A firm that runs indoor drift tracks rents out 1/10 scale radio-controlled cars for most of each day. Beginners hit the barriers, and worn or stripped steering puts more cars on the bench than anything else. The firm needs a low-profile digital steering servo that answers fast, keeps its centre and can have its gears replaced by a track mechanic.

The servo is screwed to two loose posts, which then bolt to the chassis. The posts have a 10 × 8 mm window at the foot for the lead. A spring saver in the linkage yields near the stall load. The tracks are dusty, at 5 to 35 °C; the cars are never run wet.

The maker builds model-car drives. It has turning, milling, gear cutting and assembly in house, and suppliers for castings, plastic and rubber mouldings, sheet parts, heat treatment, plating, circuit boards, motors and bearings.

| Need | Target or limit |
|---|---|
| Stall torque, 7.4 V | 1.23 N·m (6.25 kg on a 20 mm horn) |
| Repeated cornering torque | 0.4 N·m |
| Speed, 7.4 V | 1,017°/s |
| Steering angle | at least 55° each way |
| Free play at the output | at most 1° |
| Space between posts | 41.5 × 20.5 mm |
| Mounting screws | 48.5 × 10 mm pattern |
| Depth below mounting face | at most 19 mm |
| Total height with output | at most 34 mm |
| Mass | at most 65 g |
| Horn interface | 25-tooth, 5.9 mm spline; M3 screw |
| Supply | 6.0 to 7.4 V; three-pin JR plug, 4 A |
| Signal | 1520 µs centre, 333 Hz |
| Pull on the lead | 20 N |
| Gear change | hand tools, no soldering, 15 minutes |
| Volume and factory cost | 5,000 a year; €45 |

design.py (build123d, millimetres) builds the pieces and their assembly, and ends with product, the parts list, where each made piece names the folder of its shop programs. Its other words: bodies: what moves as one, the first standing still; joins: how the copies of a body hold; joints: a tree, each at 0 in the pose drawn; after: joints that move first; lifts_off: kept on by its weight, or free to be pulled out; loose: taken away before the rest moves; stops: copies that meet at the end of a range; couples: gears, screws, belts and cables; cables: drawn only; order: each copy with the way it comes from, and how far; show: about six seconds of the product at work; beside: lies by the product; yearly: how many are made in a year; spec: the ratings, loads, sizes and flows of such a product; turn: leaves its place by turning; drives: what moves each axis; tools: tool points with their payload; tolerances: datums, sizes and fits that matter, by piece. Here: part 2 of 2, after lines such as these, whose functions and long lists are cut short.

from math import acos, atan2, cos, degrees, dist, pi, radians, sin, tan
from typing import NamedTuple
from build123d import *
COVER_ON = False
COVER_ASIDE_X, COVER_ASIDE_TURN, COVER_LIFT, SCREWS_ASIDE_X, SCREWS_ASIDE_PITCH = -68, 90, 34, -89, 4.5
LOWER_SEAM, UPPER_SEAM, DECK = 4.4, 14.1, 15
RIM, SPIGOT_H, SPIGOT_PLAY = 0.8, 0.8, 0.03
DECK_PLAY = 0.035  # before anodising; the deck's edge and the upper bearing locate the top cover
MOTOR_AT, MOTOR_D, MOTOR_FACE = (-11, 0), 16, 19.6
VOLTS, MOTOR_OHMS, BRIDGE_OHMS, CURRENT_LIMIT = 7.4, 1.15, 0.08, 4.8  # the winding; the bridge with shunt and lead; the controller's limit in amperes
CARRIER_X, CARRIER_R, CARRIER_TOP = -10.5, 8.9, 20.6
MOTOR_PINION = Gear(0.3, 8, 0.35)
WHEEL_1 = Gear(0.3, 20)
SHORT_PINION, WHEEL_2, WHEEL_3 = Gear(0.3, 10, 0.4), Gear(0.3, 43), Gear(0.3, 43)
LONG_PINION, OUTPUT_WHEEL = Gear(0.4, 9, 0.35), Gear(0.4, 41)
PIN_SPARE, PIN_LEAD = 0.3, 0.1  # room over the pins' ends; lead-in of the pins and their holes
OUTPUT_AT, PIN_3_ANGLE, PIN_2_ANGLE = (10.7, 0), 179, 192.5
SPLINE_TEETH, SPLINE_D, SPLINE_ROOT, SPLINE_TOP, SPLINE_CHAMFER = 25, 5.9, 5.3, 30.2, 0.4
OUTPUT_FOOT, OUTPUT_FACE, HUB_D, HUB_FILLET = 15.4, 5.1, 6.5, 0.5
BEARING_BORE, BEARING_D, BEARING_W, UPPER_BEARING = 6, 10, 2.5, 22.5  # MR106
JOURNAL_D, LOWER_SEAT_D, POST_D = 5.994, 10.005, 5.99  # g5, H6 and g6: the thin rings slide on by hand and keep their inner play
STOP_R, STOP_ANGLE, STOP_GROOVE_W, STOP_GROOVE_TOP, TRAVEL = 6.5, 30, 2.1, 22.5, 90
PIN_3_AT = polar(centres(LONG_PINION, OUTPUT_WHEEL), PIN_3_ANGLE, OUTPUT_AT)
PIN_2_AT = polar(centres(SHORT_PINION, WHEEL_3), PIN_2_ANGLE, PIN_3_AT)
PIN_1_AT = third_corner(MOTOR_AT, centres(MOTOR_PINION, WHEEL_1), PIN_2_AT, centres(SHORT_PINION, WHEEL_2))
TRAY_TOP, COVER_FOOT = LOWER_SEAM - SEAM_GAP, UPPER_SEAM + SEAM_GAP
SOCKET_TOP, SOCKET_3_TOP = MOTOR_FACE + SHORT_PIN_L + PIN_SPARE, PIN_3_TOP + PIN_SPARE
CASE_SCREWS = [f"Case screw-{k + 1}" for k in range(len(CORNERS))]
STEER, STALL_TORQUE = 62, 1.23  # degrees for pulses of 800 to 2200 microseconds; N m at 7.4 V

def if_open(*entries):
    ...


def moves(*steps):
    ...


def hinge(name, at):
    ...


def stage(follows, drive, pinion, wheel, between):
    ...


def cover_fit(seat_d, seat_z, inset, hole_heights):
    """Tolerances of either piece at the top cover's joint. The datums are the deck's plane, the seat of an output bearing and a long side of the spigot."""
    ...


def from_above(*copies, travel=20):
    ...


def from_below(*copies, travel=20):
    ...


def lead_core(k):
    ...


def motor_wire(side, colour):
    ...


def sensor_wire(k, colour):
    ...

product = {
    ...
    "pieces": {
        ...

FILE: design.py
        # Sold crimped on its lead, whose three cores stand under "cables"
        "Plug": {"bought": "JR servo plug, 3 contacts at 2.54 mm, 4 A", "material": "PA6", "finish": "black plastic", "grams": 0.6},
    },
    "bodies": {
        "case": ["Middle case-1"],
        "output": ["Output gear-1", "Stop pin-1", "Bearing outer ring-1", "Bearing inner ring-2", "Shaft ring-1", "Sensor coupling-1", "Potentiometer shaft-1"],
        "gear 3": ["Wheel 3-1", "Long pinion-1"],
        "gear 2": ["Wheel 2-1", "Short pinion-2"],
        "gear 1": ["Wheel 1-1", "Short pinion-1"],
        "rotor": ["Motor rotor-1", "Motor pinion-1"],
        **dict(if_open(("cover", ["Top cover-1"]))),
    },
    # All eight screws go in with thread lock, and the wires are soldered at both ends; neither is listed
    "joins": [
        ["Motor pinion-1", "Motor rotor-1", "glue"],  # retaining compound; the flat carries the torque
        # The three wheels are pressed on with retaining compound, which holds one whose hole has grown in hardening; the keys carry the torque
        ["Wheel 1-1", "Short pinion-1", "press"],
        ["Wheel 2-1", "Short pinion-2", "press"],
        ["Wheel 3-1", "Long pinion-1", "press"],
        *[[pin, "Middle case-1", "press"] for pin in ("Short pin-1", "Short pin-2", "Long pin-1")],
        ["Stop pin-1", "Output gear-1", "glue"],  # retaining compound
        ["Shaft ring-1", "Output gear-1", "press"],  # stretched on the journal
        ["Sensor coupling-1", "Output gear-1", "press"],
        ["Potentiometer shaft-1", "Sensor coupling-1", "press"],
        ["Control board-1", "Middle case-1", "glue"],  # dabs of silicone against rattling; the bottom cover shuts it in
        *[[f"Contact socket-{k}", "Control board-1", "glue"] for k in (1, 2)],  # soldered
        *[[f"Contact pin-{k}", f"Contact socket-{k}", "press"] for k in (1, 2)],  # held by the socket's spring, and drawn by hand
        ["Insulator-1", "Bottom cover-1", "glue"],  # self-adhesive
        *if_open(["Middle case-1", "Bottom cover-1", "rests"]),  # on its spigot, until the case screws are in
    ],
    "beside": if_open(*CASE_SCREWS),
    "joints": [
        # The stops lie in the top cover. With that off the output turns too, on to the potentiometer's own ends,
        # and only the coupling's ribs keep it from being pulled off its post
        {**hinge("output", OUTPUT_AT), "range": [-TRAVEL, TRAVEL], "after": dict(if_open(("cover.slide", COVER_FOOT), ("cover.turn", -COVER_ASIDE_TURN)))},
        hinge("gear 3", PIN_3_AT),
        {**hinge("gear 2", PIN_2_AT), "lifts_off": not COVER_ON},  # with the top cover off; gears 1 and 3 lift off after it
        hinge("gear 1", PIN_1_AT),
        hinge("rotor", MOTOR_AT),
        *if_open({"name": "cover", "type": "turn-slide", "on": "case", "moves": "cover", "loose": True,
                  "at": [COVER_ASIDE_X / 2, COVER_ASIDE_X / 2, 0], "axis": [0, 0, 1],
                  "range": {"slide": [0, COVER_LIFT], "turn": [-COVER_ASIDE_TURN, 0]}, "after": {"cover.slide": COVER_LIFT}}),
    ],
    "couples": [
        stage("gear 3", "output", LONG_PINION, OUTPUT_WHEEL, ["Long pinion-1", "Output gear-1"]),
        stage("gear 2", "gear 3", SHORT_PINION, WHEEL_3, ["Short pinion-2", "Wheel 3-1"]),
        stage("gear 1", "gear 2", SHORT_PINION, WHEEL_2, ["Short pinion-1", "Wheel 2-1"]),
        stage("rotor", "gear 1", MOTOR_PINION, WHEEL_1, ["Motor pinion-1", "Wheel 1-1"]),
    ],
    "stops": [{"joint": "output", "at": end, "between": ["Stop pin-1", "Top cover-1"]} for end in (-TRAVEL, TRAVEL)],
    "drives": [{"joint": "output", "by": ["Motor-1", "Motor rotor-1"], "rated": 0.4, "peak": STALL_TORQUE, "speed": 1017, "brake": False}],
    "tools": [{"on": "Output gear-1", "at": [*OUTPUT_AT, SPLINE_TOP], "payload_kg": 6.25}],
    # Rail VBAT: 6.0 to 7.4 V from the receiver, 3.9 A at stall; plug (4 A), 22 AWG lead, holes J1. The lead's third core carries the pulse to the controller.
    # The servo has no cell or fuse of its own. Through the shunt R7 the controller holds the motor to 4.8 A and the supply to 3.9 A,
    # and cuts that back in a stall or when it is hot.
    # Rail 3.3 V: regulator U1 on the board, 10 mA, for the controller U2 and the potentiometer.
    # Motor: H-bridge Q1 to Q4 (12 A) on VBAT, with gate driver U3, which drives or short-brakes it; contact sockets M1, red and black wire to the motor's tags.
    # Potentiometer: ends on 3.3 V and ground, wiper on the controller's analogue input; holes RV1, three wires.
    # There is no holding brake, fan or stop button: motor current holds the angle, and cutting VBAT stops the drive.
    "cables": [
        *[lead_core(k) for k in (-1, 0, 1)],
        motor_wire(-1, "red"), motor_wire(1, "black"),
        sensor_wire(-1, "red"), sensor_wire(0, "yellow"), sensor_wire(1, "black"),
    ],
    "order": [
        {"put": ["Middle case-1"]},
        from_above("Short pin-1", "Short pin-2", "Long pin-1"),  # the short pins are pressed down on an anvil that fills the empty motor bore
        {"group": "motor", "steps": [{"put": ["Motor-1", "Motor rotor-1"]}, from_above("Motor pinion-1")]},
        from_below("@motor", travel=25),
        from_above("Motor screw-1", "Motor screw-2"),
        # On the bench the lead is bonded into its grommet, and lead, contact sockets and potentiometer are soldered to the board.
        # The motor already has its two wires, with their contact pins.
        # The board hangs beside the case on the sensor's wires while the potentiometer is screwed in.
        from_below("Potentiometer-1", "Potentiometer shaft-1"),
        from_below("Sensor screw-1", "Sensor screw-2"),
        {"group": "board", "steps": [{"put": ["Control board-1"]}, from_below("Contact socket-1", "Contact socket-2")]},
        from_below("@board"),
        from_below("Contact pin-1", "Contact pin-2"),
        from_below("Grommet-1"),
        from_above("Plug-1"),
        {"group": "tray", "steps": [{"put": ["Bottom cover-1"]}, from_above("Insulator-1")]},
        from_below("@tray"),
        from_above("Bearing inner ring-1", "Bearing outer ring-1"),
        {"group": "output gear", "steps": [{"put": ["Output gear-1"]}, from_above("Stop pin-1"), from_below("Sensor coupling-1")]},
        from_above("@output gear"),
        # Teeth and pins get a synthetic gear grease with PTFE, of friction 0.08 or less.
        {"group": "gear 3", "steps": [{"put": ["Long pinion-1"]}, from_above("Wheel 3-1")]},
        from_above("@gear 3"),
        {"group": "gear 1", "steps": [{"put": ["Short pinion-1"]}, from_below("Wheel 1-1")]},
        from_above("@gear 1"),
        {"group": "gear 2", "steps": [{"put": ["Short pinion-2"]}, from_above("Wheel 2-1")]},
        from_above("@gear 2"),
        from_above("Bearing inner ring-2", "Bearing outer ring-2"),
        from_above("Shaft ring-1"),
        from_above("Top cover-1"),
        from_below(*CASE_SCREWS, travel=25) if COVER_ON else from_above(*CASE_SCREWS),
    ],
    "show": [
        *moves(("output", STEER, 0.8), ("output", -STEER, 1.4), ("output", 0, 0.8)),
        *if_open(*moves(("cover.slide", COVER_LIFT, 0.5), ("cover.turn", -COVER_ASIDE_TURN, 0.7), ("cover.slide", COVER_FOOT, 0.6))),
        *moves(("output", STEER, 0.4), ("output", -STEER, 0.6), ("output", 0, 0.4)),
    ],
    "tolerances": {
        "Middle case": cover_fit(POST_D, OUTPUT_FOOT + BEARING_W / 2, RIM, (CARRIER_TOP, CARRIER_TOP, UPPER_SEAM)),
        "Top cover": cover_fit(BEARING_D, UPPER_BEARING + BEARING_W / 2, RIM - DECK_PLAY, [top - PIN_SPARE for top in (SOCKET_TOP, SOCKET_TOP, SOCKET_3_TOP)]),
    },
    "spec": {"grams": 56, "volts": VOLTS, "loads": [{"joint": "output", "newton_metres": STALL_TORQUE}], "mates": [["Output gear-1", "M3"]]},
}
